Our rental and delivery customers need an appliance hand truck: two wheels, handles, a plate that goes under the machine. They move fridges, washers and vending machines up to 544 kg (1,200 lb) in and out of buildings, and they're tired of trucks that are fine on the flat and awful on stairs, or the other way round. It shouldn't take a permanent set at one and a half times that load. On a flat floor, a full-height fridge (say 1.7 m tall and 700 mm deep) should stay balanced when leaned back, without the driver holding it up. On stairs with 180 mm rise and 280 mm going, it mustn't batter the edges of the steps.

The machine has to be held to the truck, up to 900 mm wide and 800 mm deep. I'd like 800 N of hold for a 200 N pull by hand. Nothing should get lost in the van or trail on the stairs, and painted doors mustn't come back scratched. We need at least 150 mm of support under the machine. The truck has to pass a 700 mm doorway and stand upright in a van with 1,850 mm of headroom. One driver lifts it in, so please keep it under 35 kg. It'll be left out in the rain on loading docks.

We expect to sell 2,000 a year at about €900, so it should cost us no more than €350 to build. How you make it and who supplies what is up to you.

# The design

**What the load does**

The heaviest machine is 544 kg, or 5,340 N, and I check the steel at 1.5 times that. There are three cases: the whole weight on the nose plate, the truck leaned back with the load lying on its rails, and the truck on a stair.

For the sides I first consider one 38 x 2 mm tube each. Leaned at 45 degrees, each side carries 5,340 x 0.707 / 2 = 1,890 N over 1,575 mm between axle and handle. That gives 1,890 x 1,575 / 8 = 372 Nm and about 190 MPa, so it would work. But the stair gear, the strap and any rear support all need something to hang on behind the load. Two 25 x 1.6 mm rails, 190 mm apart, weigh about the same and give me that. Bent as a pair they see about 17 MPa. Bending between rungs adds 153 MPa, and the load lying on the front rail another 27, so about 200 MPa in S355 steel. One tube bent over the top makes both rails and the handle, and the same piece serves left and right.

The nose plate is 610 mm wide and 8 mm thick. With the whole load at its tip, 195 mm from the upright back, the stress is 5,340 x 195 / 6,507 mm³ = 160 MPa, or 240 at 1.5 times. A 6 mm plate would save nearly 3 kg but reach about 430 MPa at 1.5 times and stay bent. Gussets tie the back to the axle brackets.

Each wheel carries 2,670 N, 55 mm outboard of its bracket. The 20 mm axle therefore sees 147 Nm and 188 MPa. A drop off a step can double that, which is more than S355 takes, so the axle is quenched and tempered 42CrMo4. The wheels are 203 mm across with solid rubber tyres, so they can't puncture. Each turns on two sealed 6004 bearings.

**Stairs**

A star of three small wheels is the known answer. For 180 by 280 mm steps the wheel centres stand 333 mm apart, so with 150 mm wheels the star is about 530 mm across. That is far too big beside a 190 mm deep frame. Plain skids are cheap, but they scrape the full weight over every edge.

I choose an endless belt on each side, above and behind the wheel. The step's edge grips the belt, and the truck slides up inside it. The belt's rear run stands 20 mm behind the rear bumpers, so it touches first. With the wheel on one tread and the truck leaned 30 to 45 degrees, the next edge, 180 mm up, meets the belt 260 to 335 mm above the truck's foot. The straight run reaches from 188 to 355 mm, so it lands there.

Cost decides the belt: a stock B26 V-belt, not a moulded track. It runs on two acetal pulleys and an acetal shoe between die-cast plates. The upper axle slides in a slot to tension it.

**Standing on four wheels**

To balance a leaned fridge I need support far behind the axle. A fixed rear leg would reach more than 400 mm back and strike the stairs, where the going is 280 mm. So the leg swings out and folds flat. Its casters land with the truck leaned 38 degrees, 408 to 462 mm behind the axle as they swivel.

The fridge's middle, 850 mm up and 350 mm forward of its back, then lies about 90 mm behind the axle. A 1.8 m machine only 600 mm deep puts up to 2.1 kN on the two casters, which are rated 150 kg each. At 1.5 times that is 1.6 kN each, over their 1.47 kN, and on an uneven floor one caster may carry nearly all of the 2.1 kN. They must give way to casters rated at least 215 kg each.

A foot pedal frees the catch, and two torsion springs push a strut's cross rod down notched guides until it locks. The user stands to one side and can keep a hand on the truck. To fold the leg, the user lifts the rod. The casters reach 159 mm from the middle and the climbers start at 162, so they pass whichever way they point.

**Holding the machine**

A loose ratchet strap gets lost and trails. I put 4.1 m of 50 mm webbing on a sprung reel behind the front rails. The shaft stands upright, so the strap leaves it flat and needs no twist. Both halves wind on together, and each passes one front rail. About 0.25 m a side lies between reel and rail, and the sewn laps and the fold in the shaft take another 0.2 m, which leaves 3.4 m. A 900 by 800 mm machine needs 2 x 1,700 - 440 = 2,960 mm.

The recoil spring is a long coil of 2 mm wire in a tube below the reel. It has 112 coils as fitted and gains seven and a half as the strap pays out; close-wound that is 239 mm, in 247 mm of room. A lever with a 55 degree stroke turns a 16-tooth ratchet wheel two teeth at a time, and a holding pawl with a sprung ball stays in or out.

Hollow PVC bumpers on the rails and felt on the nose's back protect the machine. The buckle's hook is bare steel and would lie against a painted door, so a soft flap is sewn to the strap behind it. The hook is 64 mm high and the eye 71, so the flap is 80 mm high, and 160 long.

**Making 2,000 a year**

Plates are laser cut, and the nose is folded on a brake. This needs no press tools, and changes stay cheap. Rungs are sawn and coped, with the gap at the joint kept small for MIG welding. Frame and leg are powder coated after welding, so pivot holes have play for the coat.

Wheel cores (4,000 a year) and climber plates (8,000, all alike) repay die-casting tools; they need draft and even walls. Pulleys and shoes are injection moulded, with the pulley's gate on a flat below the belt. Ratchet wheel, lever, pawl and catch are laser cut from C45 and hardened. Casters, belts, bearings, buckle eye and fasteners are bought.

Rain leaves the spring tube through the shaft's lower slot and a drain hole. Most small steel parts are zinc plated.

**Putting it together**

Weld and coat the frame and leg. Set the detent spring in its block, then fit bumpers, felt and strut; swinging the strut up winds its springs. Next come spring housing, shaft, ratchet and lever, then the climbers, with their belts tensioned. The leg, its rods, the catch and the casters follow, then the axle and wheels. The ready-sewn strap goes on last: it is pinned to the shaft, wound on, given three turns of preload and slipped into its keepers.

**Check against the brief**

- 544 kg, no set at 1.5 times: hand sums hold for nose plate, rails and axle. The casters' rating falls short, so they must be the stronger ones. The stair gear and leg aren't covered by the sums; to be tested, with the stronger casters.
- Balance on the flat: met for the 1.7 m fridge if its centre is no more than about 145 mm below mid-height. A washer's weight stays ahead of the axle, and the user must hold the handles.
- Stairs: the geometry is met; wear and feel are to be tested.
- 900 by 800 mm machine: met, with about 0.4 m of strap to spare.
- 800 N for 200 N: partly missed. With the hand 150 mm from the shaft, each half gets 30,000 / (2 x coil radius). That is 800 N only below 19 mm radius, with nearly all the strap out. It is roughly 600 N round the largest machine and 320 N on a full roll. Between ratchet and shaft it needs a gear of at least 800 / 320 = 2.5 to 1, plus what friction at the rails takes. That costs strokes and loads the shaft and the buckle's hook harder, with 600 x 2.5 = 1,500 N a half round the largest machine; both must be checked for it, and tests must show that the recoil spring still winds the strap in.
- Nothing loose: met; strap and buckle stay on the truck.
- Scratches: the flap covers the buckle's bare steel, with (80 - 71) / 2 = 4.5 mm to spare above and below. Whether it stays flat in use is to be tested, and so is the rest. The felt on the front bars lies behind the bumper faces and touches only what bulges between them.
- 150 mm of support: met, 177 mm of flat plate ahead of the bend, less only at the rounded corners.
- 700 mm doorway: met, 610 mm.
- 1,850 mm headroom: met, 1,676 mm.
- 35 kg: missed. I aimed at 34 kg, but the pieces add up to about 41. The nose plate alone is 11 kg. It must become a bolted-on 10 mm angle of aluminium 6082-T6, which sees 154 MPa at 1.5 times and saves about 6 kg. Its joint to the frame has still to be worked out: bolts 70 mm above the rails' feet must hold 8,010 x 195 / 70 = 22 kN between them at 1.5 times. The lighter nose leaves the truck at about 35 kg, so a little more, and all that gear, damper, stronger casters and the nose's fixings add, must come off other parts, but not off the rails, which see about 300 MPa at 1.5 times.
- Rain: sealed bearings, coatings and the drain serve it. The springs are of zinc-coated wire, as bare wire would soon rust on a dock, but even so they can rust and must be kept greased; to be tested.
- €350: not costed. Stock belt, bought casters, laser-cut plate and shared left and right pieces serve it. A priced parts list, with gear, damper, casters and aluminium nose in it, must show the sum before release.

Other weak spots: the strut springs and the recoil spring's tang run close to their limits and need grade DH wire. The leg opens briskly, so the user must stand to one side. A damper on the strut must slow it; its force, stroke and mounts have still to be worked out, and tests must show that the rod still locks. The catch hooks on an unhardened tube, which needs a hardened sleeve if the hook's wedge can't take up the wear. Round loads wider than about 650 mm, the strap bears on its left keeper, an 8 mm bar that must be checked for the geared 1,500 N. The nose has a square 8 mm edge, so a machine must be tipped to get it under; the aluminium nose, 10 mm thick, must have a bevelled tip.

**A leg that kicks and 6 kg too much**

The model that follows has no damper, no gear, no stronger casters and no aluminium nose, and the last of the weight hasn't come off its other parts. All five hold up its release.

design.py (build123d, millimetres) builds the pieces and their assembly, and ends with product, the parts list, where each made piece names the folder of its shop programs. Its other words: bodies: what moves as one, the first standing still; joins: how the copies of a body hold; joints: a tree, each at 0 in the pose drawn; stops: copies that meet at the end of a range; loops: pins that close a linkage; couples: gears, screws, belts and cables; followers: pushed along until they touch; rolls: how it runs on the floor; springs: their two ends; order: each copy with the way it comes from, and how far; show: about six seconds of the product at work; along: threaded on before the wire is fixed; pushed: stays until it is moved on; slings: cloth or cord fast to two bodies; carries: the load of its use; yearly: how many are made in a year; spec: the ratings, loads, sizes and flows of such a product. Part 1 of 2:

FILE: design.py
"""Appliance hand truck for 544 kg: welded frame, recoil strap reel, belt stair climbers, swing-out caster leg."""
from math import acos, asin, atan2, cos, degrees, dist, hypot, radians, sin, sqrt, tan

from build123d import *


# Frame. The front rails stand at y = 0; pairs of numbers on the sides are (y, z).
RAIL_D, RAIL_WALL, RAIL_X = 25, 1.6, 205
DEPTH, HEIGHT, FRONT_FOOT_Z, REAR_FOOT_Z = 190, 1676, 6, 110
RUNG_D, CROSS_D = 20, 18
RUNG_WALL, LEG_WALL, TUBE_WALL, BUMPER_WALL = 2, 2, 1.2, 1.5
CROSS_Z = (1137, 1475)
BAR_W, BAR_T, BAR_Y, BAR_Z = 32, 6, 6, (525, 935, 1398)
NOSE_W, NOSE_T, NOSE_H, NOSE_TIP, NOSE_BEND, NOSE_CORNER = 610, 8, 100, -212, 14, 50
PLATE_T, THIN_T, FELT_T, PAD_CORNER = 5, 4, 3, 1.5
STAY_W, STAY_T, STAY_Z, STAY_ANGLE = 12, 4, 58, 60
BUMPER_W, BUMPER_FACE, BUMPER_LIP, BUMPER_TOP, REAR_BUMPER_Z = 30, 18, 4.5, 1485, 388
RING_W, RING_H, RING_WIRE, RING_Z = 42, 56, 3, 1014
KEEPER_WIRE, KEEPER_R, KEEPER_H, KEEPER_Y = 8, 8, 64, 34
KEEPER_GAP = 3.5
RAIL_R = RAIL_D / 2
LOOP_Z = HEIGHT - RAIL_R - DEPTH / 2
SEAT = sqrt(RAIL_R**2 - (RUNG_D / 2) ** 2)  # rungs and side plates meet a rail this far from its centre
SIDE_X = RAIL_X - RUNG_D / 2 - PLATE_T  # inner face of the side plates
BAR_HALF = RAIL_X - RAIL_R * sqrt(2) + BAR_Y  # front face of a bar, between its mitres
FRONT_BUMPER_Z = NOSE_H + 2

# Wheels, on sealed 6004-2RS ball bearings
WHEEL_D, TREAD_W, RIM_D, RIM_WALL, WEB_T, HUB_D, HUB_BORE = 203, 48, 170, 4, 5, 50, 38.4
DRAFT, STOCK = 2, 0.3
AXLE_D, AXLE_PLAY, AXLE = 20, 0.05, (108, WHEEL_D / 2)
BEARING_D, BEARING_W, SLEEVE_L, SLEEVE_WALL, SHIM_T = 42, 12, 27, 2, 2
SEAT_D = BEARING_D - 0.02  # N7
HUB_L = SLEEVE_L + 2 * BEARING_W
HUB_X = SIDE_X + PLATE_T + SLEEVE_L  # inner end of a hub
WHEEL_X = HUB_X + HUB_L / 2
COTTER_WIRE, COTTER_HOLE, PIN_END = 1.5, 3.2, 7  # ISO 1234 split pin 3.2
END_PLAY = 0.5  # a side, for the width of the welded frame
AXLE_PIN_X = HUB_X + HUB_L + SHIM_T + END_PLAY + COTTER_HOLE / 2

# Stair climbers. A B26 V-belt (660 inside, -7 to +15) runs round two pulleys and over a shoe; the upper axle slides in slots to tension it.
CLIMBER, CLIMBER_SPAN, CLIMBER_R, CLIMBER_WALL, CLIMBER_RIM = (165, 272), 167, 57, 3, 1.5
BELT_W, BELT_T, BELT_R = 17, 11, 52
SLACKEN, TIGHTEN, JOURNAL_D, FLANGE_D, FLANGE_T, CLIMBER_BORE = 4, 8, 24, 30, 2, 10.5
MOULD_WALL, GATE_FLAT, SHOE_TIP, SPIGOT_D, SPIGOT_X = 3, 0.6, 50, 16, 28
CLIMBER_SCREW, SINK_D, CLIMBER_WASHER_T = (10, 50), 22.4, 2  # ISO 10642 M10 x 50
CLIMBER_GAP = BELT_W + 1
CLIMBER_HALF = CLIMBER_GAP / 2 + CLIMBER_WALL + CLIMBER_RIM
CLIMBER_X = SIDE_X - CLIMBER_HALF - 0.2
JOURNAL_L = 2 * CLIMBER_HALF - CLIMBER_RIM + 0.4
BOLT_Z = (CLIMBER[1] - CLIMBER_SPAN / 2, CLIMBER[1] + CLIMBER_SPAN / 2)

# Leg and strut. Two springs drive the strut's rod down behind the legs, past the dead centre, where it locks; lifting the rod lets the leg fold.
LEG_PIVOT, STRUT_PIVOT, MOUNT_TOP = (135, 750), (85, 330), 349
ROD_D, ROD_HOLE, WASHER_T, PIVOT_D, PIVOT_WALL = 12, 12.5, 2.5, 18, 2.5
LEG_W, LEG_CORNER, LEG_X, LEG_COPE, LEG_OPEN = 20, 3, 120, 5, 39.5
CASTER_Z, CASTER_BAR, CASTER_BAR_T = 281, (290, 72), 6
DIAGONAL_W, DIAGONAL_X, DIAGONAL_ANGLE = 18, 12, 60
ARM_L, ARM_W, ARM_X, GUIDE_W, SLOT_W = 345, 25, 143, 8, 13
GUIDE_LAND, NOTCH_DEPTH = 9, 5
COIL_WIRE, COIL_R, COIL_TURNS, COIL_BEND, COIL_REACH, COIL_HOOK, COIL_WIND = 4.5, 13, 5, 9, 50, 12, 70  # the strut's springs, of grade DH wire
CATCH_PIVOT, CATCH_OPEN, CATCH_SPRING_Y, CATCH_SEAT_Z, PEDAL = (152, 301), 18, 107, 331, (203, 330)
CATCH_BUSH_L, HOOK_HOLE, SMALL_WASHER_T = THIN_T + 0.6, 6, 1.6
ANCHOR, ANCHOR_D, ANCHOR_L, NECK_D, NECK_W = (CATCH_SPRING_Y, 294), 4, 10, 2.4, 1.4  # DIN 1469 grooved pin for the catch spring's lower hook
CASTER_H, CASTER_D, CASTER_W, CASTER_TRAIL = 126, 100, 32, 27
CASTER_X = 82
CASTER_PLATE, CASTER_HOLES = (77, 67, 2.5), (56, 48)
CASTER_TURN = {-1: -95, 1: -35}
PIVOT_HALF = SIDE_X - 2 * END_PLAY
ROD_PIN_X = RAIL_X + RUNG_D / 2 + WASHER_T + END_PLAY + COTTER_HOLE / 2
SLIDE_PIN_X = ARM_X + THIN_T + WASHER_T + END_PLAY + COTTER_HOLE / 2
LEG_FOOT_Z = CASTER_Z + CASTER_BAR_T
LUG_X = CATCH_BUSH_L / 2 + SMALL_WASHER_T
ANCHOR_TOP = ANCHOR[1] + ANCHOR_D / 2
LEG_BACK = LEG_PIVOT[0] + LEG_W / 2
SLOT_Y = LEG_BACK + GUIDE_LAND + SLOT_W / 2
COIL_L = SIDE_X - ARM_X - THIN_T - 2 * COIL_BEND
COIL_X = SIDE_X - COIL_BEND - COIL_L / 2

# Strap reel. Pairs of numbers are (x, y) from the shaft; it winds clockwise, seen from above.
REEL_Y, SHAFT_D, SHAFT_FLATS, SHAFT_SLOT, LOWER_Z, UPPER_Z = 75, 20, 16, 6, 517, 927
HOUSING_D, FOOT_BOLT_X, FOOT_HALF = 40, 34, 46
DRAIN_D = 20  # under the spring housing
BUSH_D, BUSH_BORE, BUSH_L, SHAFT_LEAD, SLOT_CHAMFER, STRAP_PIN_D = 37.2, 20.5, 14, 2, 2.5, 6
STRAP_W, STRAP_T, STRAP_Z, LAYER, LAYERS, DISC_D, DISC_T = 50, 2, 815, 2.2, 14, 102, 2
RECOIL_WIRE, RECOIL_R, RECOIL_BEND, RECOIL_COILS, RECOIL_LEG, RECOIL_HOOK, TANG_TIP = 2, 16, 4, 112, 4, 8, 12
KEYHOLE_D, KEYHOLE_DROP = 6, 2.5  # in the housing's rim, for the spring's hook
TEETH, TIP_R, ROOT_R, RATCHET_T, CARRIER_T, CARRIER_HOLE = 16, 30, 25, 6, 3, 6.4
PAWL_X, STOP_X, ROCK, LEAD, STROKE, PAWL_CREST, PAWL_OFF = 44, 64, 12, 5, 55, 21, 38
LEVER_L, LEVER_W, GRIP_L, GRIP_WALL = 186, 20, 104, 4
LEVER_EYE, EAR_R, SPRING_POST = (-76, -20), 8, (-25, -52)  # the return spring passes outside carriers and teeth
BALL_D, BALL_BORE, DETENT_R, BLOCK_W, BLOCK_H, BLOCK_L, BLOCK_BORE = 10, 10.3, 20, 18, 22, 28, 23
COLLAR_D, COLLAR_L, THRUST_T = 32, 14, 3
POST_D, POST_L, POST_BORE, PAWL_PIN, PAWL_BORE = 10, RATCHET_T + 0.6, 6.2, 12, 8.2
PLAY = 0.4  # of laser-cut holes on what they turn on
DISC_GAP = STRAP_W + 1.4
HOUSING_TOP = STRAP_Z - DISC_GAP / 2 - DISC_T
DISC_Z = (HOUSING_TOP, STRAP_Z + DISC_GAP / 2)
DISC_PIN_Z = DISC_Z[1] + DISC_T + COTTER_HOLE / 2
CARRIER_Z = (UPPER_Z + THRUST_T, UPPER_Z + THRUST_T + CARRIER_T + POST_L)
RATCHET_Z = CARRIER_Z[0] + CARRIER_T + 0.3
COLLAR_Z = (UPPER_Z - PLATE_T - COLLAR_L - 0.3, CARRIER_Z[1] + CARRIER_T + 0.2)
SHAFT_TOP = COLLAR_Z[1] + COLLAR_L + 1
FOOT_Z = LOWER_Z + THIN_T  # the shaft hangs from its upper collar, and ends here
TANG_Z = FOOT_Z + BUSH_L + RECOIL_WIRE / 2
BRACKET_EDGE = BAR_Y + BAR_T - REEL_Y
PAWL_SEAT = THRUST_T + CARRIER_T
STRAP_SLOT_L = STRAP_W + 2
BIGHT_R = STRAP_PIN_D / 2 + STRAP_T
BIGHT_X = SHAFT_D / 2 - SLOT_CHAMFER - SHAFT_SLOT / 2 + BIGHT_R * sqrt(2)  # the strap's bight lies in the slot's chamfers

# Buckle
STRAP_Y = -BUMPER_FACE - STRAP_T / 2
EYE_WIRE, EYE_R, EYE_X, EYE_HALF = 6, 6.5, (-22, 28), (35, 18)
HOOK_T, HOOK_W, HOOK_H, HOOK_R, HOOK_SLOT_X, HOOK_BAR, HOOK_TIP = 2.5, 22, 64, 3.8, 46, 8, 10
SEAM_X = {-1: -100, 1: 130}  # ends of the sewn laps
FLAP_X, FLAP_W, FLAP_T = (-40, 120), 80, 2  # keeps hook and eye off painted doors
EYE_Y = -BUMPER_FACE - STRAP_T - EYE_WIRE / 2

UP = (Align.CENTER, Align.CENTER, Align.MIN)
DOWN = (Align.CENTER, Align.CENTER, Align.MAX)
FLIP = Rot(0, 180, 0)
SIDES = (-1, 1)


def polar(r, angle, centre=(0, 0)):
    return centre[0] + r * cos(radians(angle)), centre[1] + r * sin(radians(angle))


def turned(point, angle, centre=(0, 0)):
    x, y = point[0] - centre[0], point[1] - centre[1]
    return polar(hypot(x, y), degrees(atan2(y, x)) + angle, centre)


def outward(side, x, y, z):
    """A place on the left (-1) or right (1), with its own z pointing away from the middle."""
    return Pos(side * x, y, z) * Plane.YZ.location * Rot(0, 90 - 90 * side, 0)


def on_reel(z, x=0, y=0):
    return Pos(x, REEL_Y + y, z)


def rod_when_open():
    """The strut's rod with the leg swung out: its height on the folded leg, and its place on the truck."""
    top = turned((SLOT_Y, LEG_PIVOT[1]), LEG_OPEN, LEG_PIVOT)
    down = polar(1, LEG_OPEN - 90)
    nearest = sum((p - t) * d for p, t, d in zip(STRUT_PIVOT, top, down))
    travel = nearest + sqrt(nearest**2 + ARM_L**2 - dist(top, STRUT_PIVOT) ** 2)
    return LEG_PIVOT[1] - travel, polar(travel, LEG_OPEN - 90, top)


ARM_LEAN = degrees(asin((SLOT_Y - STRUT_PIVOT[0]) / ARM_L))
SLIDE_ROD = polar(ARM_L, 90 - ARM_LEAN, STRUT_PIVOT)
LOCK_Z, ROD_OPEN = rod_when_open()
STRUT_SWING = degrees(asin((ROD_OPEN[0] - STRUT_PIVOT[0]) / ARM_L)) - ARM_LEAN

# The detent's ball lies on one of the two slopes of the pawl's tail. A tooth lifts the pawl less than half way to the crest.
DETENT_POINT = polar(DETENT_R, -PAWL_CREST)
DETENT_SLOPE = 42
_normal = polar(1, DETENT_SLOPE - PAWL_CREST)
BALL_X = PAWL_X + (BALL_D / 2 + DETENT_POINT[0] * _normal[0] + DETENT_POINT[1] * _normal[1]) / _normal[0]
BLOCK_X = PAWL_X + DETENT_R + 0.7
BALL_Z = UPPER_Z + BLOCK_W / 2

# Springs: wire, outside diameter, active coils, free length, fitted length
_pull = degrees(atan2(SPRING_POST[1] - LEVER_EYE[1], SPRING_POST[0] - LEVER_EYE[0]))
LEVER_HOOK, POST_HOOK = polar(EAR_R, _pull, LEVER_EYE), polar(-2.5, _pull, SPRING_POST)
DETENT_SEAT = BALL_X + 3.3
CATCH_SPRING = (0.8, 7, 24, 30, CATCH_SEAT_Z - ANCHOR_TOP)  # from pin to catch; its hooks reach on round both
RETURN_SPRING = (1.1, 11.5, 28, 46, dist(LEVER_HOOK, POST_HOOK))  # from ear to post; its hooks reach on round both
DETENT_SPRING = (1, 9.5, 7, 25, BLOCK_X + BLOCK_BORE - DETENT_SEAT)


def ring(d, bore, length):
    with BuildPart() as part:
        with BuildSketch():
            Circle(d / 2)
            Circle(bore / 2, mode=Mode.SUBTRACT)
        extrude(amount=length)
    return part.part


def coped_tube(d, wall, span, cope_d):
    """A tube along x between two others that stand along z, span apart."""
    with BuildPart() as part:
        with BuildSketch(Plane.YZ):
            Circle(d / 2)
            Circle(d / 2 - wall, mode=Mode.SUBTRACT)
        extrude(amount=span / 2, both=True)
        with GridLocations(span, 0, 2, 1):
            Cylinder(cope_d / 2, d, mode=Mode.SUBTRACT)
    return part.part


def pinned_rod(d, pin_x):
    with BuildPart() as part:
        Cylinder(d / 2, 2 * (pin_x + PIN_END), rotation=(0, 90, 0))
        with GridLocations(2 * pin_x, 0, 2, 1):
            Hole(COTTER_HOLE / 2)
    return part.part


# ---- Frame ----
def make_side_frame():
    with BuildPart() as part:
        with BuildLine(Plane.YZ):
            Line((0, FRONT_FOOT_Z), (0, LOOP_Z))
            CenterArc((DEPTH / 2, LOOP_Z), DEPTH / 2, 180, -180)
            Line((DEPTH, LOOP_Z), (DEPTH, REAR_FOOT_Z))
        with BuildSketch(Plane.XY.offset(FRONT_FOOT_Z)):
            Circle(RAIL_R)
            Circle(RAIL_R - RAIL_WALL, mode=Mode.SUBTRACT)
        sweep()
    return part.part


def make_rung(pivot_y=None):
    with BuildPart() as part:
        add(coped_tube(RUNG_D, RUNG_WALL, DEPTH, RAIL_D))
        if pivot_y:
            with Locations(Pos(pivot_y - DEPTH / 2, 0) * Rot(90, 0, 0)):
                Hole(ROD_HOLE / 2)
    return part.part


def make_leg_rung():
    return make_rung(LEG_PIVOT[0])


def make_strut_rung():
    return make_rung(STRUT_PIVOT[0])


def make_cross_tube():
    return coped_tube(CROSS_D, TUBE_WALL, 2 * RAIL_X, RUNG_D)


def make_front_bar():
    with BuildPart() as part:
        with BuildSketch():
            Polygon((-BAR_HALF, 0), (BAR_HALF, 0), (BAR_HALF + BAR_T, BAR_T), (-BAR_HALF - BAR_T, BAR_T), align=None)
        extrude(amount=BAR_W / 2, both=True)
    return part.part


def make_nose_plate():
    back = -RAIL_R - NOSE_T
    with BuildPart() as part:
        with BuildSketch(Plane.YZ) as side:
            Polygon((NOSE_TIP, 0), (-RAIL_R, 0), (-RAIL_R, NOSE_H), (back, NOSE_H), (back, NOSE_T), (NOSE_TIP, NOSE_T), align=None)
            fillet(side.vertices().sort_by_distance((back, NOSE_T))[0], NOSE_BEND)
            fillet(side.vertices().sort_by_distance((-RAIL_R, 0))[0], NOSE_BEND + NOSE_T)
        extrude(amount=NOSE_W / 2, both=True)
        fillet(part.edges().filter_by(Axis.Z).group_by(Axis.Y)[0], NOSE_CORNER)
    return part.part


def make_nose_gusset():
    """Ties the nose plate's back to the axle bracket, past the rail"""
    with BuildPart() as part:
        with BuildSketch(Plane.YZ) as side:
            Polygon((-RAIL_R, NOSE_T + NOSE_BEND + 2), (42, 38), (42, 86), (-RAIL_R, NOSE_H - 6), align=None)
            fillet(side.vertices().group_by(Axis.X)[-1], 10)
        extrude(amount=PLATE_T / 2, both=True)
    return part.part


def make_axle_bracket():
    front, rear = SEAT, DEPTH - SEAT
    with BuildPart() as part:
        with BuildSketch(Plane.YZ) as side:
            Polygon((front, 12), (128, 72), (rear, 122), (rear, 232), (front, 232), (front, 202), (85, 202),
                    (85, 135), (45, 95), (front, 95), align=None)
            fillet(side.vertices().filter_by_position(Axis.X, front + 1, rear - 1), 15)
            with Locations(AXLE):
                Circle(AXLE_D / 2 + 0.2, mode=Mode.SUBTRACT)
            with Locations((AXLE[0] + 8, 160)):
                Circle(18, mode=Mode.SUBTRACT)  # lightening hole
            with Locations((CLIMBER[0], BOLT_Z[0])):
                Circle(5.5, mode=Mode.SUBTRACT)
        extrude(amount=PLATE_T / 2, both=True)
    return part.part


def make_climber_mount():
    front, rear, low, high = SEAT, DEPTH - SEAT, STRUT_PIVOT[1] - 19, BOLT_Z[1] + TIGHTEN + 14
    with BuildPart() as part:
        with BuildSketch(Plane.YZ) as side:
            Polygon((front, low), (rear, low), (rear, high), (145, high), (120, MOUNT_TOP), (front, MOUNT_TOP), align=None)
            fillet(side.vertices().filter_by_position(Axis.X, front + 1, rear - 1), 15)
            with Locations(STRUT_PIVOT):
                Circle(ROD_HOLE / 2 + 0.25, mode=Mode.SUBTRACT)
            with Locations((CLIMBER[0], BOLT_Z[1] + (TIGHTEN - SLACKEN) / 2)):
                SlotCenterToCenter(SLACKEN + TIGHTEN, 11, rotation=90, mode=Mode.SUBTRACT)
        extrude(amount=PLATE_T / 2, both=True)
    return part.part


def slanted_bar(length, w, t, angle):
    """A flat along x that rises at an angle between an upright (at x = 0) and a level face."""
    low, high = t / 2 * tan(radians(angle)), t / 2 / tan(radians(angle))
    with BuildPart() as part:
        with BuildSketch():
            Polygon((-low, -t / 2), (length + high, -t / 2), (length - high, t / 2), (low, t / 2), align=None)
        extrude(amount=w / 2, both=True)
    return part.part


STAY_L = (STRUT_PIVOT[1] - RUNG_D / 2 - STAY_Z) / sin(radians(STAY_ANGLE))
DIAGONAL_L = (LEG_X - LEG_W / 2 - DIAGONAL_X) / cos(radians(DIAGONAL_ANGLE))


def make_stay():
    return slanted_bar(STAY_L, STAY_W, STAY_T, STAY_ANGLE)


def make_ring():
    with BuildPart() as part:
        with BuildSketch(mode=Mode.PRIVATE) as centre:
            SlotOverall(RING_H, RING_W, rotation=90)
        with BuildSketch(Plane.XZ), Locations((RING_W / 2, 0)):
            Circle(RING_WIRE / 2)
        sweep(path=centre.wire())
    return part.part


def make_strap_keeper():
    """Its lower end is welded to the rail. The strap slips in edgewise through the gap at its top, and bears on it round a wide load."""
    half = KEEPER_H / 2
    with BuildPart() as part:
        with BuildLine(Plane.YZ):
            FilletPolyline((RAIL_R, -half), (KEEPER_Y, -half), (KEEPER_Y, half), (RAIL_R + KEEPER_GAP, half), radius=KEEPER_R)
        with BuildSketch(Plane.XZ.offset(-RAIL_R)), Locations((0, -half)):
            Circle(KEEPER_WIRE / 2)
        sweep()
    return part.part


def bumper(length):
    with BuildPart() as part:
        with BuildSketch() as section:
            with Locations((0, -BUMPER_FACE)):
                Rectangle(BUMPER_W, BUMPER_FACE + BUMPER_LIP, align=(Align.CENTER, Align.MIN))
            fillet(section.vertices().group_by(Axis.Y)[0], 4)
            Circle(RAIL_R + 0.1, mode=Mode.SUBTRACT)  # with room for glue
            with BuildSketch(mode=Mode.SUBTRACT) as hollow:
                with Locations((0, BUMPER_WALL - BUMPER_FACE)):
                    RectangleRounded(BUMPER_W - 2 * BUMPER_WALL, BUMPER_FACE, 4 - BUMPER_WALL, align=(Align.CENTER, Align.MIN))
                Circle(RAIL_R + 0.1 + BUMPER_WALL, mode=Mode.SUBTRACT)
                fillet(hollow.vertices().group_by(Axis.Y)[-1], 0.5)
        extrude(amount=length)
    return part.part


def make_front_bumper():
    return bumper(BUMPER_TOP - FRONT_BUMPER_Z)


def make_rear_bumper():
    return bumper(BUMPER_TOP - REAR_BUMPER_Z)


def pad(w, h):
    with BuildPart() as part:
        with BuildSketch():
            RectangleRounded(w, h, PAD_CORNER)
        extrude(amount=FELT_T)
    return part.part


def make_bar_pad():
    return pad(2 * RAIL_X - BUMPER_W - 1, BAR_W)


def make_nose_pad():
    return pad(NOSE_W, NOSE_H - NOSE_T - NOSE_BEND)


# ---- Wheels ----
def make_axle():
    return pinned_rod(AXLE_D - AXLE_PLAY, AXLE_PIN_X)


def make_axle_sleeve():
    return ring(RAIL_D, RAIL_D - 2 * SLEEVE_WALL, SLEEVE_L)

def make_wheel_core(machined=True):
    slope, hub, rim, web = tan(radians(DRAFT)), HUB_L / 2, TREAD_W / 2, WEB_T / 2
    bore, shoulder, rim_in = HUB_BORE / 2, SLEEVE_L / 2, RIM_D / 2 - RIM_WALL
    cored = BEARING_D / 2 - STOCK
    with BuildPart() as part:
        with BuildSketch(Plane.XZ) as half:
            Polygon((bore, 0), (RIM_D / 2 + STOCK + rim * slope / 2, 0), (RIM_D / 2 + STOCK, rim), (rim_in, rim), (rim_in - rim * slope, web),
                    (HUB_D / 2 + hub * slope, web), (HUB_D / 2, hub), (cored, hub), (cored - BEARING_W * slope, shoulder + STOCK),
                    (bore + shoulder * slope, shoulder + STOCK), align=None)
            fillet(half.vertices().filter_by_position(Axis.Y, web - 0.1, web + 0.1), 3)
            mirror(about=Plane.XZ)
        revolve()
        if machined:
            Cylinder(RIM_D / 2, HUB_L, mode=Mode.INTERSECT)
            with Locations(Pos(Z=shoulder), FLIP * Pos(Z=shoulder)):
                Cylinder(SEAT_D / 2, BEARING_W, align=UP, mode=Mode.SUBTRACT)  # seats of the 6004 bearings
    return part.part


def make_tyre():
    with BuildPart() as part:
        Cylinder(WHEEL_D / 2, TREAD_W)
        fillet(part.edges().filter_by(GeomType.CIRCLE), 8)
        Hole(RIM_D / 2)
    return part.part

# ---- Stair climbers ----
def make_climber_plate():
    """Two of these hang face to face on the axles; their spigots carry the shoe."""
    back, hole = -CLIMBER_WALL - CLIMBER_RIM, JOURNAL_D + PLAY
    with BuildPart() as part:
        with BuildSketch():
            SlotCenterToCenter(CLIMBER_SPAN, 2 * CLIMBER_R, rotation=90)
        extrude(amount=back, taper=3)
        with BuildSketch(Plane.XY.offset(back)):
            SlotCenterToCenter(CLIMBER_SPAN, 2 * (CLIMBER_R - 7), rotation=90)
        extrude(amount=CLIMBER_RIM, taper=20, mode=Mode.SUBTRACT)
        with GridLocations(2 * SPIGOT_X, 0, 2, 1):
            Cone(SPIGOT_D / 2, SPIGOT_D / 2 - 0.25, CLIMBER_GAP / 2 - 0.5, align=UP)
            Cone(SPIGOT_D / 2 - 3.5, SPIGOT_D / 2 - 3, CLIMBER_GAP / 2 - 0.5, align=UP, mode=Mode.SUBTRACT)
        levels = part.faces().filter_by(Plane.XY).group_by(Axis.Z)
        fillet(levels[1].edges() + levels[2].edges().filter_by(lambda edge: edge.length < 4 * SPIGOT_D), 0.6)
        with BuildSketch():
            with Locations((0, -CLIMBER_SPAN / 2)):
                Circle(hole / 2)
            with Locations((0, (CLIMBER_SPAN + TIGHTEN - SLACKEN) / 2)):
                SlotCenterToCenter(SLACKEN + TIGHTEN, hole, rotation=90)
        extrude(amount=back, taper=-3, mode=Mode.SUBTRACT)
    return part.part


def make_climber_axle():
    """Its screw clamps it to the frame, steel on steel; its flange keeps the plates on."""
    with BuildPart() as part:
        Cylinder(FLANGE_D / 2, FLANGE_T, align=UP)
        Cylinder(JOURNAL_D / 2, FLANGE_T + JOURNAL_L, align=UP)
        with Locations(FLIP):
            CounterSinkHole(CLIMBER_BORE / 2, SINK_D / 2, counter_sink_angle=90)
    return part.part


def make_pulley():
    half, web, bore, draft = BELT_W / 2, MOULD_WALL / 2, JOURNAL_D / 2 + 0.15, 0.1
    hub, rim = bore + MOULD_WALL, BELT_R - MOULD_WALL
    with BuildPart() as part:
        with BuildSketch(Plane.XZ) as section:
            Polygon((bore, 0), (BELT_R, 0), (BELT_R - draft, half), (rim, half), (rim - draft, web),
                    (hub + draft, web), (hub, half), (bore + draft, half), align=None)
            fillet(section.vertices().filter_by_position(Axis.Y, web - 0.1, web + 0.1), 1.5)
            mirror(about=Plane.XZ)
        revolve()
        with BuildSketch(Plane.XZ):  # a flat sinks the gate's vestige below the belt
            flat = BELT_R - GATE_FLAT
            Polygon((flat, 0), (flat - draft, -half), (BELT_R, -half), (BELT_R + draft, 0), (BELT_R, half), (flat - draft, half), align=None)
        extrude(amount=BELT_R, both=True, mode=Mode.SUBTRACT)
    return part.part


def shoe_outline(inset, corner):
    with BuildSketch() as outline:
        Rectangle(2 * (BELT_R - inset), 2 * (SHOE_TIP - inset))
        with GridLocations(0, CLIMBER_SPAN - 2 * SLACKEN, 1, 2):
            Circle(BELT_R + 1 + inset, mode=Mode.SUBTRACT)
        fillet(outline.vertices(), corner)
    return outline.sketch


def make_shoe():
    """Backs both runs of the belt between the pulleys, so it can be turned over when worn."""
    half, web, draft = CLIMBER_GAP / 2, MOULD_WALL / 2, 0.1
    with BuildPart() as part:
        loft([shoe_outline(0, 3), Pos(Z=half) * shoe_outline(draft, 3)])
        loft([Pos(Z=web) * shoe_outline(MOULD_WALL + draft, 1.5), Pos(Z=half) * shoe_outline(MOULD_WALL, 1.5)], mode=Mode.SUBTRACT)
        with GridLocations(2 * SPIGOT_X, 0, 2, 1):
            Cone(SPIGOT_D / 2 + MOULD_WALL + draft, SPIGOT_D / 2 + MOULD_WALL, half, align=UP)
        fillet(part.edges().filter_by_position(Axis.Z, web - 0.1, web + 0.1), 1)
        with GridLocations(2 * SPIGOT_X, 0, 2, 1):
            Cone(SPIGOT_D / 2, SPIGOT_D / 2 + 2 * draft, half, align=UP, mode=Mode.SUBTRACT)
        chamfer(part.edges().group_by(Axis.Z)[-1].filter_by(GeomType.CIRCLE).filter_by(lambda edge: edge.is_closed and edge.radius < SPIGOT_D / 2 + 1), 0.7)
        mirror(about=Plane.XY)
    return part.part


def make_belt():
    inner = BELT_W / 2 - BELT_T * tan(radians(20))
    with BuildPart() as part:
        with BuildSketch(mode=Mode.PRIVATE) as track:
            SlotCenterToCenter(CLIMBER_SPAN, 2 * BELT_R, rotation=90)
        with BuildSketch(Plane.XZ):
            Polygon((BELT_R, -inner), (BELT_R + BELT_T, -BELT_W / 2), (BELT_R + BELT_T, BELT_W / 2), (BELT_R, inner), align=None)
        sweep(path=track.wire())
    return part.part


# ---- Leg and strut ----
def make_pivot_tube():
    return ring(PIVOT_D, PIVOT_D - 2 * PIVOT_WALL, 2 * PIVOT_HALF)


def make_pivot_rod():
    return pinned_rod(ROD_D, ROD_PIN_X)


def make_slide_rod():
    return pinned_rod(ROD_D, SLIDE_PIN_X)


LEG_L = LEG_PIVOT[1] - LEG_FOOT_Z


def make_leg():
    with BuildPart() as part:
        with BuildSketch(Plane.YZ):
            RectangleRounded(LEG_W, LEG_W, LEG_CORNER)
            RectangleRounded(LEG_W - 2 * LEG_WALL, LEG_W - 2 * LEG_WALL, LEG_CORNER - LEG_WALL, mode=Mode.SUBTRACT)
        extrude(amount=LEG_L - PIVOT_D / 2 + LEG_COPE)
        with Locations((LEG_L, 0)):
            Cylinder(PIVOT_D / 2, LEG_W, mode=Mode.SUBTRACT)
    return part.part


def make_caster_bar():
    with BuildPart() as part:
        with BuildSketch():
            RectangleRounded(*CASTER_BAR, 6)
            with GridLocations(2 * CASTER_X, 0, 2, 1), GridLocations(*CASTER_HOLES, 2, 2):
                Circle(4.5, mode=Mode.SUBTRACT)
        extrude(amount=CASTER_BAR_T)
    return part.part


def make_diagonal():
    return slanted_bar(DIAGONAL_L, DIAGONAL_W, THIN_T, DIAGONAL_ANGLE)


def make_rod_guide():
    """A push on the open leg drives the rod onto the slot's end; a pull draws it under the notch's shoulder. The tail stiffens the leg's foot."""
    front, back = SLOT_Y - SLOT_W / 2, SLOT_Y + SLOT_W / 2 + GUIDE_W
    low, high, tail = LOCK_Z - ROD_D / 2, SLIDE_ROD[1] + ROD_D, LEG_FOOT_Z + 6
    with BuildPart() as part:
        with BuildSketch(Plane.YZ) as side:
            Polygon((LEG_BACK, tail), (LEG_BACK + 5, tail), (back, low - 10), (back, high + 20), (LEG_BACK, high + 20), align=None)
            fillet(side.vertices().group_by(Axis.X)[-1], 12)
            with BuildSketch(mode=Mode.SUBTRACT) as slot:
                with Locations((front, low)):
                    Rectangle(SLOT_W, high - low, align=Align.MIN)
                    Rectangle(NOTCH_DEPTH, SLOT_W + 0.5, align=(Align.MAX, Align.MIN))
                fillet(slot.vertices().sort_by_distance((front, low + SLOT_W))[0], 1)
                fillet(slot.vertices().group_by(Axis.X)[0] + slot.vertices().group_by(Axis.X)[-1], 3)
        extrude(amount=THIN_T / 2, both=True)
    return part.part


# Each strut spring leaves its coil at two angles: toward the climber mount's top edge, and toward the arm's front edge.
_lag = degrees(acos(COIL_R / COIL_REACH))
COIL_TIPS = (180 - degrees(asin((MOUNT_TOP + COIL_WIRE / 2 - STRUT_PIVOT[1]) / COIL_REACH)), 90 - ARM_LEAN + degrees(asin((ARM_W + COIL_WIRE) / 2 / COIL_REACH)))
COIL_ENDS = (COIL_TIPS[0] + _lag, COIL_TIPS[1] - _lag)
COIL_LEG = sqrt(COIL_REACH**2 - COIL_R**2) - COIL_BEND
COIL_TIP_Z = COIL_L / 2 + COIL_BEND + COIL_HOOK


def strut_spring(side):
    """A torsion spring round the strut's tube, wound tighter as the leg folds; its coils are drawn as a tube"""
    with BuildPart() as part:
        with Locations((0, 0, -(COIL_L + COIL_WIRE) / 2 - 0.02)):
            add(ring(2 * COIL_R + COIL_WIRE + 0.04, 2 * COIL_R - COIL_WIRE - 0.04, COIL_L + COIL_WIRE + 0.04))
        for tip, end, way in zip(COIL_TIPS, COIL_ENDS, (side, -side)):
            knee, root = polar(COIL_REACH, tip), polar(COIL_R, end)
            with BuildLine():
                FilletPolyline((*knee, way * COIL_TIP_Z), (*knee, way * COIL_L / 2), (*root, way * COIL_L / 2), radius=COIL_BEND)
            with BuildSketch(Plane((*knee, way * COIL_TIP_Z))):
                Circle(COIL_WIRE / 2)
            sweep()
    return part.part


def make_left_strut_spring():
    return strut_spring(-1)


def make_right_strut_spring():
    return strut_spring(1)


def make_strut_arm():
    with BuildPart() as part:
        with BuildSketch() as flat:
            with Locations((3, 0)):
                Rectangle(ARM_L + 15, ARM_W, align=(Align.MIN, Align.CENTER))
            fillet(flat.vertices().group_by(Axis.X)[-1], 3)
            Circle(PIVOT_D / 2, mode=Mode.SUBTRACT)
            with Locations((ARM_L, 0)):
                Circle(ROD_HOLE / 2, mode=Mode.SUBTRACT)
        extrude(amount=THIN_T / 2, both=True)
    return part.part


def make_catch_lug():
    """Carries the catch and the pin for its spring; its horn stops the folded leg against the strut's tube."""
    horn = STRUT_PIVOT[0] + PIVOT_D / 2
    with BuildPart() as part:
        with BuildSketch(Plane.YZ) as side:
            Polygon((101, LEG_FOOT_Z), (163, LEG_FOOT_Z), (163, 312), (122, 312), (104, 336), (horn, 336), (horn, 322), align=None)
            fillet(side.vertices().filter_by_position(Axis.Y, LEG_FOOT_Z + 1, 400), 3)
            with Locations(CATCH_PIVOT):
                Circle(3.1, mode=Mode.SUBTRACT)
            with Locations(ANCHOR):
                Circle(ANCHOR_D / 2, mode=Mode.SUBTRACT)
        extrude(amount=THIN_T / 2, both=True)
    return part.part


def make_catch():
    """Its hook holds the leg folded; a foot on the pedal frees it."""
    reach = dist(CATCH_PIVOT, STRUT_PIVOT) + PIVOT_D / 2  # the hook's face is a wedge of 6 degrees, which its spring drives onto the tube
    aim = degrees(atan2(STRUT_PIVOT[1] - CATCH_PIVOT[1], STRUT_PIVOT[0] - CATCH_PIVOT[0]))
    heel = turned((CATCH_PIVOT[0] + 11, LEG_FOOT_Z), CATCH_OPEN, CATCH_PIVOT)
    pedal = [(PEDAL[0], PEDAL[1] - 8), PEDAL, (160, PEDAL[1])]
    with BuildPart() as part:
        with BuildSketch(Plane.YZ) as side:
            Polygon((130, LEG_FOOT_Z), (141, LEG_FOOT_Z), heel, (170, 312), *pedal, (168, 349), (60, 351), (57, 345), polar(reach + 1.2, aim + 5, CATCH_PIVOT),
                    polar(reach - 0.4, aim - 5.5, CATCH_PIVOT), (95, 341), (98, CATCH_SEAT_Z), (113, CATCH_SEAT_Z), (128, 304), align=None)
            fillet([v for v in side.vertices() if v.Y > 300], 1)
            with Locations(CATCH_PIVOT):
                Circle((POST_D + PLAY) / 2, mode=Mode.SUBTRACT)
            with Locations((CATCH_SPRING_Y, CATCH_SEAT_Z + HOOK_HOLE)):
                Circle(HOOK_HOLE / 2, mode=Mode.SUBTRACT)
        extrude(amount=THIN_T / 2, both=True)
    return part.part


def make_catch_bush():
    return ring(POST_D, POST_BORE, CATCH_BUSH_L)


def make_caster_plate():
    with BuildPart() as part:
        with BuildSketch():
            RectangleRounded(*CASTER_PLATE[:2], 6)
            with GridLocations(*CASTER_HOLES, 2, 2):
                Circle(4.25, mode=Mode.SUBTRACT)
        extrude(amount=-CASTER_PLATE[2])
        Cylinder(25, 10, align=DOWN)
    return part.part


CASTER_AXLE = (CASTER_TRAIL, 0, CASTER_D / 2 - CASTER_H)


def make_caster_fork():
    x, _, z = CASTER_AXLE
    inside = CASTER_W / 2 + 2
    with BuildPart() as part:
        with BuildSketch(Plane.XZ) as side:
            Polygon((-26, -18), (x - 9, z - 10), (x + 11, z - 10), (x + 6, -30), (26, -18), align=None)
            fillet(side.vertices().group_by(Axis.Y)[0], 8)
        extrude(amount=inside + 2.5, both=True)
        with Locations((0, 0, -21)):
            Box(200, 2 * inside, 100, align=DOWN, mode=Mode.SUBTRACT)
        with Locations((0, 0, -10.1)):
            Cylinder(26, 9, align=DOWN)
        with BuildSketch(Plane.XZ), Locations((x, z)):
            Circle(4)
        extrude(amount=inside, both=True)
        with BuildSketch(Plane.XZ.offset(inside - 1), Plane.XZ.offset(-inside)), Locations((x, z)):
            Circle(32)
        extrude(amount=1)
        with BuildSketch(Plane.XZ.offset(inside + 2.5), Plane.XZ.offset(-inside - 7.5)), Locations((x, z)):
            RegularPolygon(7.5, 6)
        extrude(amount=5)
    return part.part


def make_caster_wheel():
    with BuildPart() as part:
        Cylinder(CASTER_D / 2, CASTER_W)
        fillet(part.edges().filter_by(GeomType.CIRCLE), 10)
        with Locations(Pos(Z=CASTER_W / 2 - 3), FLIP * Pos(Z=CASTER_W / 2 - 3)):
            Cone(35, 37, 3, align=UP, mode=Mode.SUBTRACT)
        Cylinder(12, CASTER_W + 1.6)
        Hole(4.1)
    return part.part


# ---- Strap reel ----
def make_upper_bracket():
    """The nut under the lever's pivot meets the two edges of the notch at the ends of the stroke. The square notch places the detent block."""
    reach, flat, right = PAWL_X + 8, 5, BLOCK_X + BLOCK_L - 4
    with BuildPart() as part:
        with BuildSketch() as top:
            Polygon((-70, BRACKET_EDGE), (right, BRACKET_EDGE), (right, 18), (30, 20), turned((-reach, flat + 14), -STROKE), turned((-reach, flat), -STROKE),
                    turned((-24, flat), -STROKE), (-24, -flat), (-reach, -flat), (-70, -45), align=None)
            fillet(top.vertices().filter_by_position(Axis.Y, BRACKET_EDGE + 1, 100), 3)
            Circle(SHAFT_D / 2 + 0.25, mode=Mode.SUBTRACT)
            with Locations((PAWL_X, 0)):
                Circle(4.1, mode=Mode.SUBTRACT)
            with Locations((BLOCK_X, 0)):
                Rectangle(BLOCK_L, BLOCK_W + 0.2, align=(Align.MIN, Align.CENTER), mode=Mode.SUBTRACT)
        extrude(amount=-PLATE_T)
        with Locations(SPRING_POST):
            Hole(2.5)  # M5
    return part.part


def make_lower_bracket():
    with BuildPart() as part:
        with BuildSketch() as top:
            Polygon((-FOOT_HALF, BRACKET_EDGE), (FOOT_HALF, BRACKET_EDGE), (FOOT_HALF, 14), (20, 24), (-20, 24), (-FOOT_HALF, 14), align=None)
            fillet(top.vertices().filter_by_position(Axis.Y, BRACKET_EDGE + 1, 100), 8)
            Circle(DRAIN_D / 2, mode=Mode.SUBTRACT)  # rain leaves the housing through the shaft's lower slot and this hole
            with GridLocations(2 * FOOT_BOLT_X, 0, 2, 1):
                Circle(4.5, mode=Mode.SUBTRACT)
        extrude(amount=-THIN_T)
    return part.part


def make_housing_foot():
    with BuildPart() as part:
        with BuildSketch():
            RectangleRounded(2 * FOOT_HALF, 50, 20)
            Circle(SHAFT_D / 2 + 3, mode=Mode.SUBTRACT)  # the bearing stands round this hole
            with GridLocations(2 * FOOT_BOLT_X, 0, 2, 1):
                Circle(4.5, mode=Mode.SUBTRACT)
        extrude(amount=THIN_T)
    return part.part


TANG_X = sqrt((RECOIL_R - RECOIL_BEND) ** 2 - RECOIL_BEND**2)
TANG_TURN = degrees(asin(RECOIL_BEND / (RECOIL_R - RECOIL_BEND)))
RECOIL_L = HOUSING_TOP - KEYHOLE_DROP - (KEYHOLE_D - RECOIL_WIRE) / 2 - TANG_Z
TANG_BEARS = hypot(SHAFT_D / 2 - SLOT_CHAMFER, SHAFT_SLOT / 2)  # the tang bears clockwise on both sides of the shaft's slot, this far out
RECOIL_TWIST = degrees(asin(RECOIL_WIRE / 2 / TANG_BEARS) - asin(SHAFT_SLOT / 2 / TANG_BEARS))
RECOIL_TIP = Vector(RECOIL_R + 2 * RECOIL_BEND + RECOIL_LEG, -RECOIL_BEND, RECOIL_L - RECOIL_BEND - RECOIL_HOOK)
KEYHOLE = Rot(Z=RECOIL_TWIST - TANG_TURN - degrees(asin(2 * RECOIL_BEND / HOUSING_D))) * Pos(HOUSING_D / 2, 0, HOUSING_TOP - KEYHOLE_DROP - FOOT_Z) * Rot(0, 90, 0)


def make_spring_housing():
    """Open at the top, so that the shaft runs in two bearings only."""
    with BuildPart() as part:
        add(ring(HOUSING_D, HOUSING_D - 2 * TUBE_WALL, HOUSING_TOP - FOOT_Z))
        with Locations(KEYHOLE):
            Hole(KEYHOLE_D / 2, 3 * TUBE_WALL)
    return part.part


def make_bottom_bearing():
    return ring(BUSH_D, BUSH_BORE, BUSH_L)


def make_shaft():
    with BuildPart() as part:
        with Locations((0, 0, FOOT_Z)):
            Cylinder(SHAFT_D / 2, SHAFT_TOP - FOOT_Z, align=UP)
        chamfer(part.edges().sort_by(Axis.Z)[0], SHAFT_LEAD)
        with BuildSketch(Plane.YZ, mode=Mode.PRIVATE) as slots:
            with Locations((0, STRAP_Z)):
                SlotOverall(STRAP_SLOT_L, SHAFT_SLOT, rotation=90)  # for the strap's bight
            with Locations((0, FOOT_Z)):
                SlotCenterToCenter(2 * (TANG_Z - FOOT_Z), SHAFT_SLOT, rotation=90)  # for the spring's tang
        extrude(slots.sketch, amount=SHAFT_D, both=True, mode=Mode.SUBTRACT)
        for side in SIDES:  # both slots are chamfered on both sides
            extrude(Rot(Z=90 - 90 * side) * Pos(SHAFT_D / 2 - SLOT_CHAMFER) * slots.sketch, amount=SLOT_CHAMFER + 1, taper=-45, mode=Mode.SUBTRACT)
        with BuildSketch(Plane.YZ):
            with Locations((0, DISC_PIN_Z)):
                Circle(COTTER_HOLE / 2)
            with Locations(*[(side * (SHAFT_FLATS / 2 + 4), SHAFT_TOP) for side in SIDES]):
                SlotCenterToCenter(2 * (SHAFT_TOP - RATCHET_Z), 8, rotation=90)  # flats for the ratchet wheel
        extrude(amount=SHAFT_D, both=True, mode=Mode.SUBTRACT)
    return part.part


def make_recoil_spring():
    """A left-handed coil with a tang across its foot; its top is hooked through the housing's rim and hangs there. Pulling the strap winds it tighter."""
    wire, (x, y, z) = RECOIL_WIRE / 2, RECOIL_TIP
    with BuildPart() as part:
        with Locations((0, 0, -wire - 0.02)):
            add(ring(2 * (RECOIL_R + wire) + 0.04, 2 * (RECOIL_R - wire) - 0.04, RECOIL_L + RECOIL_WIRE + 0.04))
        with BuildLine():
            Line((-TANG_TIP, 0), (TANG_X, 0))
            CenterArc((TANG_X, -RECOIL_BEND), RECOIL_BEND, 90, -90 - TANG_TURN)
        with BuildSketch(Plane.YZ.offset(-TANG_TIP)):
            Circle(wire)
        sweep()
        with BuildLine() as hook:
            corners = [(x, y, z), (x, y, RECOIL_L), (RECOIL_R, y, RECOIL_L), (RECOIL_R, 0.1, RECOIL_L)]
            FilletPolyline(*[Vector(corner).rotate(Axis.Z, -TANG_TURN) for corner in corners], radius=RECOIL_BEND)
        with BuildSketch(Plane(hook.wire() @ 0)):
            Circle(wire)
        sweep()
    return part.part


def make_reel_disc():
    return ring(DISC_D, SHAFT_D + PLAY, DISC_T)


TOOTH_PITCH, TOOTH_FACE = 360 / TEETH, -49


def make_ratchet_wheel():
    corners = [polar(r, TOOTH_FACE + i * TOOTH_PITCH + a) for i in range(TEETH) for r, a in ((ROOT_R, 0), (ROOT_R, 7), (TIP_R, TOOTH_PITCH - 3), (TIP_R, TOOTH_PITCH))]
    with BuildPart() as part:
        with BuildSketch() as top:
            Polygon(*corners, align=None)
            fillet(top.vertices(), 0.6)
            with BuildSketch(mode=Mode.SUBTRACT):
                Circle((SHAFT_D + PLAY) / 2)
                Rectangle(2 * SHAFT_D, SHAFT_FLATS + 0.3, mode=Mode.INTERSECT)
        extrude(amount=RATCHET_T)
    return part.part


def make_carrier():
    with BuildPart() as part:
        with BuildSketch() as top:
            Polygon((17, -17), (17, 17), (-12, 17), (-STOP_X - 9, 9), (-STOP_X - 9, -9), (-12, -17), align=None)
            fillet(top.vertices().filter_by_position(Axis.X, -12, 17), 15)
            fillet(top.vertices().group_by(Axis.X)[0], 7)
            Circle((SHAFT_D + PLAY) / 2, mode=Mode.SUBTRACT)
            with Locations((-PAWL_X, 0), (-STOP_X, 0)):
                Circle(CARRIER_HOLE / 2, mode=Mode.SUBTRACT)  # ISO 273 fine, for M6
        extrude(amount=CARRIER_T)
    return part.part


def make_carrier_post():
    return ring(POST_D, POST_BORE, POST_L)

def make_lever():
    """Rocks on the inner post until its tooth is in the wheel; the outer post lies in its slot. The tooth drops in LEAD degrees short of the wheel's."""
    pivot, half, arm = (-PAWL_X, 0), LEVER_W / 2, STOP_X - PAWL_X
    face = TOOTH_FACE + 180 + LEAD
    tooth = [turned(p, ROCK, pivot) for p in (polar(TIP_R + 4, face + 19), polar(ROOT_R + 0.8, face + 3), polar(ROOT_R + 0.8, face), polar(TIP_R + 6, face))]
    with BuildPart() as part:
        with BuildSketch() as top:
            Polygon((-LEVER_L, -half), (LEVER_EYE[0], -half), (-69, -14), (-38, -11),
                    (-33, -3), *tooth, (-50, 12), (-70, 12), (-LEVER_L + GRIP_L, half), (-LEVER_L, half), align=None)
            SlotArc(Edge.make_line(LEVER_EYE, (LEVER_EYE[0], -half)), 2 * EAR_R)  # the return spring's ear
            fillet([v for v in top.vertices() if v.Y > LEVER_EYE[1] + 1], 0.5)
            with Locations(pivot):
                Circle((POST_D + PLAY) / 2, mode=Mode.SUBTRACT)
            with Locations(LEVER_EYE):
                Circle(HOOK_HOLE / 2, mode=Mode.SUBTRACT)
            SlotArc(Edge.make_circle(arm, Plane((*pivot, 0)), 180.5, 179.5 + ROCK), POST_D + PLAY, mode=Mode.SUBTRACT)
        extrude(amount=RATCHET_T)
    return part.part

def make_grip():
    w, h = LEVER_W + 2 * GRIP_WALL, RATCHET_T + 2 * GRIP_WALL
    with BuildPart() as part:
        Box(GRIP_L, w, h, align=(Align.MIN, Align.CENTER, Align.CENTER))
        fillet(part.edges().filter_by(Axis.X) + part.edges().group_by(Axis.X)[0], 5)
        with BuildSketch(Plane.YZ.offset(GRIP_L - 60)):
            RectangleRounded(w + 4, h + 4, 7)
        rib = extrude(amount=8, mode=Mode.PRIVATE)
        with GridLocations(17, 0, 4, 1, align=(Align.MIN, Align.CENTER)), Locations((-8, 0)):
            add(rib)
        with Locations((GRIP_WALL, 0)):
            Box(GRIP_L, LEVER_W, RATCHET_T, align=(Align.MIN, Align.CENTER, Align.CENTER), mode=Mode.SUBTRACT)
    return part.part


def make_pawl():
    """Its tail has two slopes, on which the detent's ball holds it in or out; the lobe stops it on the block."""
    pivot = (PAWL_X, 0)
    point = (PAWL_X + DETENT_POINT[0], DETENT_POINT[1])
    slopes = [polar(10, -PAWL_CREST + side * (90 + DETENT_SLOPE), point) for side in SIDES]
    lobe = turned((BLOCK_X, -8), -PAWL_OFF, pivot)
    face = TOOTH_FACE + 0.4
    tooth = [polar(TIP_R + 4, face + 21), polar(ROOT_R + 0.02, face + 4), polar(ROOT_R + 0.02, face + 1.2), polar(ROOT_R + 0.7, face), polar(TIP_R + 6, face)]
    with BuildPart() as part:
        with BuildSketch() as top:
            Polygon(*tooth, (42, -19), lobe, slopes[0], point, slopes[1], (56, 14), (72, 42), (61, 47), (44, 16), (34, 5), align=None)
            fillet(top.vertices().filter_by_position(Axis.Y, 4.9, 50), 4)
            with Locations(pivot):
                Circle((PAWL_PIN + PLAY) / 2, mode=Mode.SUBTRACT)
        extrude(amount=RATCHET_T)
    return part.part


def make_pawl_post():
    with BuildPart() as part:
        Cylinder(9, PAWL_SEAT, align=UP)
        Cylinder(PAWL_PIN / 2, PAWL_SEAT + POST_L, align=UP)
        Hole(PAWL_BORE / 2)
    return part.part


def make_detent_block():
    with BuildPart() as part:
        with Locations(((BLOCK_W - BLOCK_H) / 2, 0)):
            Box(BLOCK_H, BLOCK_W, BLOCK_L, align=DOWN)
        Hole(BALL_BORE / 2, BLOCK_BORE)
    return part.part


def coil_spring(wire, outer, coils, free, fitted):
    """A plain tube, without coils or hooks"""
    return ring(outer, outer - 2 * wire, fitted)


# ---- Strap and buckle ----
HOOK_Y = EYE_Y + HOOK_R  # front face of the hook's plate


def make_strap():
    """It comes with its buckle sewn on. A bight of its middle goes through the shaft's slot and takes a pin. Both halves are wound on together,
    and each runs round a front rail; the laps are drawn solid"""
    back, front = -BUMPER_FACE, -BUMPER_FACE - 2 * STRAP_T
    core, shift = (BIGHT_X + BIGHT_R + SHAFT_D / 2 + LAYER) / 2, (BIGHT_X + BIGHT_R - SHAFT_D / 2) / 2  # the first turn, round shaft and bight
    with BuildPart() as part:
        with BuildSketch():
            with Locations((-BIGHT_X, REEL_Y)):
                Rectangle(BIGHT_X + SHAFT_D / 2 + 2 * LAYER - 0.2, 2 * STRAP_T, align=(Align.MIN, Align.CENTER))
                Circle(BIGHT_R)
                Circle(STRAP_PIN_D / 2, mode=Mode.SUBTRACT)
            for side, layer, halves, rear in ((-1, 1, LAYERS, 6.5), (1, 0, LAYERS + 1, 12.8)):
                x = side * (RAIL_X + BUMPER_W / 2 + STRAP_T / 2)
                arcs = [((i % 2 * LAYER - shift, REEL_Y), core + (i + layer) * LAYER, i % 2 * 180) for i in range(halves + 1)]
                last, outer, start = arcs.pop()
                leave = degrees(atan2(rear - last[1], x - last[0]) - acos(outer / dist((x, rear), last))) % 360
                with BuildLine():
                    for arc in arcs:
                        CenterArc(*arc, 180)
                    CenterArc(last, outer, start, leave - start)
                    FilletPolyline(polar(outer, leave, last), (x, rear), (x, STRAP_Y), (SEAM_X[side], STRAP_Y), radius=5)
                trace(line_width=STRAP_T)
            for side, (x, y), w, t in ((-1, (EYE_X[0], EYE_Y), EYE_WIRE, EYE_WIRE), (1, (HOOK_SLOT_X + HOOK_BAR / 2, HOOK_Y + HOOK_T / 2), HOOK_BAR, HOOK_T)):
                loop, neck = t / 2 + STRAP_T, x + side * 25
                Polygon(*[(SEAM_X[side], back), (SEAM_X[side], front), (neck, front), (x, y - loop), (x, y + loop), (neck, back)][::-side], align=None)
                with Locations((x, y)):
                    RectangleRounded(w + 2 * STRAP_T, 2 * loop, loop - 0.1 if side < 0 else STRAP_T)
                    Circle(t / 2, mode=Mode.SUBTRACT) if side < 0 else Rectangle(w, t, mode=Mode.SUBTRACT)
        extrude(amount=STRAP_W / 2, both=True)
        behind = HOOK_Y + HOOK_T + STRAP_T + 0.2  # the flap is sewn on beside the hook and passes behind the buckle
        flap = [(FLAP_X[0], behind), (HOOK_SLOT_X + 16, behind), (HOOK_SLOT_X + 34, back), (FLAP_X[1], back)]
        with BuildSketch():
            Polygon(*flap, *[(x, y + FLAP_T) for x, y in flap[::-1]], align=None)
        extrude(amount=FLAP_W / 2, both=True)
    return part.part


def buckle_eye():
    """A delta ring, butt welded shut."""
    (wide, narrow), (high, low) = EYE_X, EYE_HALF
    with BuildPart() as part:
        with BuildLine(Plane.XZ):
            FilletPolyline((wide, high), (narrow, low), (narrow, -low), (wide, -high), radius=EYE_R, close=True)
        with BuildSketch(Plane((wide, 0, 0))):
            Circle(EYE_WIRE / 2)
        sweep()
    return part.part


HOOK_X = EYE_X[1] + HOOK_R - EYE_WIRE / 2  # centre of the curl


def hook_plate():
    with BuildSketch() as plate:
        end, shoulder = HOOK_SLOT_X + HOOK_BAR, HOOK_SLOT_X - 12
        Polygon((HOOK_X, -HOOK_W / 2), (shoulder - 2, -HOOK_W / 2), (shoulder + 2, -HOOK_H / 2), (end, -HOOK_H / 2), (end, HOOK_H / 2), (shoulder + 2, HOOK_H / 2),
                (shoulder - 2, HOOK_W / 2), (HOOK_X, HOOK_W / 2), align=None)
        fillet(plate.vertices().filter_by_position(Axis.X, HOOK_X + 1, end), 3)
        with Locations((HOOK_SLOT_X - 2, 0)):
            RectangleRounded(4, STRAP_W + 3, 1.25, mode=Mode.SUBTRACT)
    return plate.sketch


def make_buckle_hook():
    with BuildPart() as part:
        with BuildSketch(Plane.XZ.offset(-HOOK_R)):
            add(hook_plate())
        extrude(amount=-HOOK_T)
        with BuildSketch(), Locations((HOOK_X, 0)):
            Circle(HOOK_R + HOOK_T)
            Circle(HOOK_R, mode=Mode.SUBTRACT)
            Rectangle(20, 20, align=(Align.MIN, Align.CENTER), mode=Mode.SUBTRACT)
            with Locations((0, -HOOK_R)):
                Rectangle(HOOK_TIP, HOOK_T, align=(Align.MIN, Align.MAX))
        extrude(amount=HOOK_W / 2, both=True)
    return part.part


# ---- Standard parts ----
def hexagon(across, height, bore=0):
    with BuildPart() as part:
        with BuildSketch():
            RegularPolygon(across / 2, 6, major_radius=False)
            if bore:
                Circle(bore / 2, mode=Mode.SUBTRACT)
        extrude(amount=height)
    return part.part


def hex_bolt(d, length, across, head):
    with BuildPart() as part:
        add(hexagon(across, head))
        Cylinder(d / 2, length, align=DOWN)
    return part.part


def lock_nut(d, across, body, height):
    with BuildPart() as part:
        add(hexagon(across, body, d))
        add(ring(0.9 * across, d, height))
    return part.part


def socket_screw(d, length, head_d, head, key, dome=0):
    with BuildPart() as part:
        Cylinder(head_d / 2, head, align=UP)
        fillet(part.edges().sort_by(Axis.Z)[-1], dome or 0.4)
        Cylinder(d / 2, length, align=DOWN)
        with Locations((0, 0, head * 0.4)):
            add(hexagon(key, head), mode=Mode.SUBTRACT)
    return part.part


def countersunk_screw(d, length, head_d, key):
    with BuildPart() as part:
        Cone(d / 2, head_d / 2, (head_d - d) / 2, align=DOWN)
        Cylinder(d / 2, length, align=DOWN)
        with Locations((0, 0, -0.7 * key)):
            add(hexagon(key, key), mode=Mode.SUBTRACT)
    return part.part


def dowel(d, length):
    with BuildPart() as part:
        Cylinder(d / 2, length, align=UP)
        chamfer(part.edges().filter_by(GeomType.CIRCLE), d / 10)
    return part.part
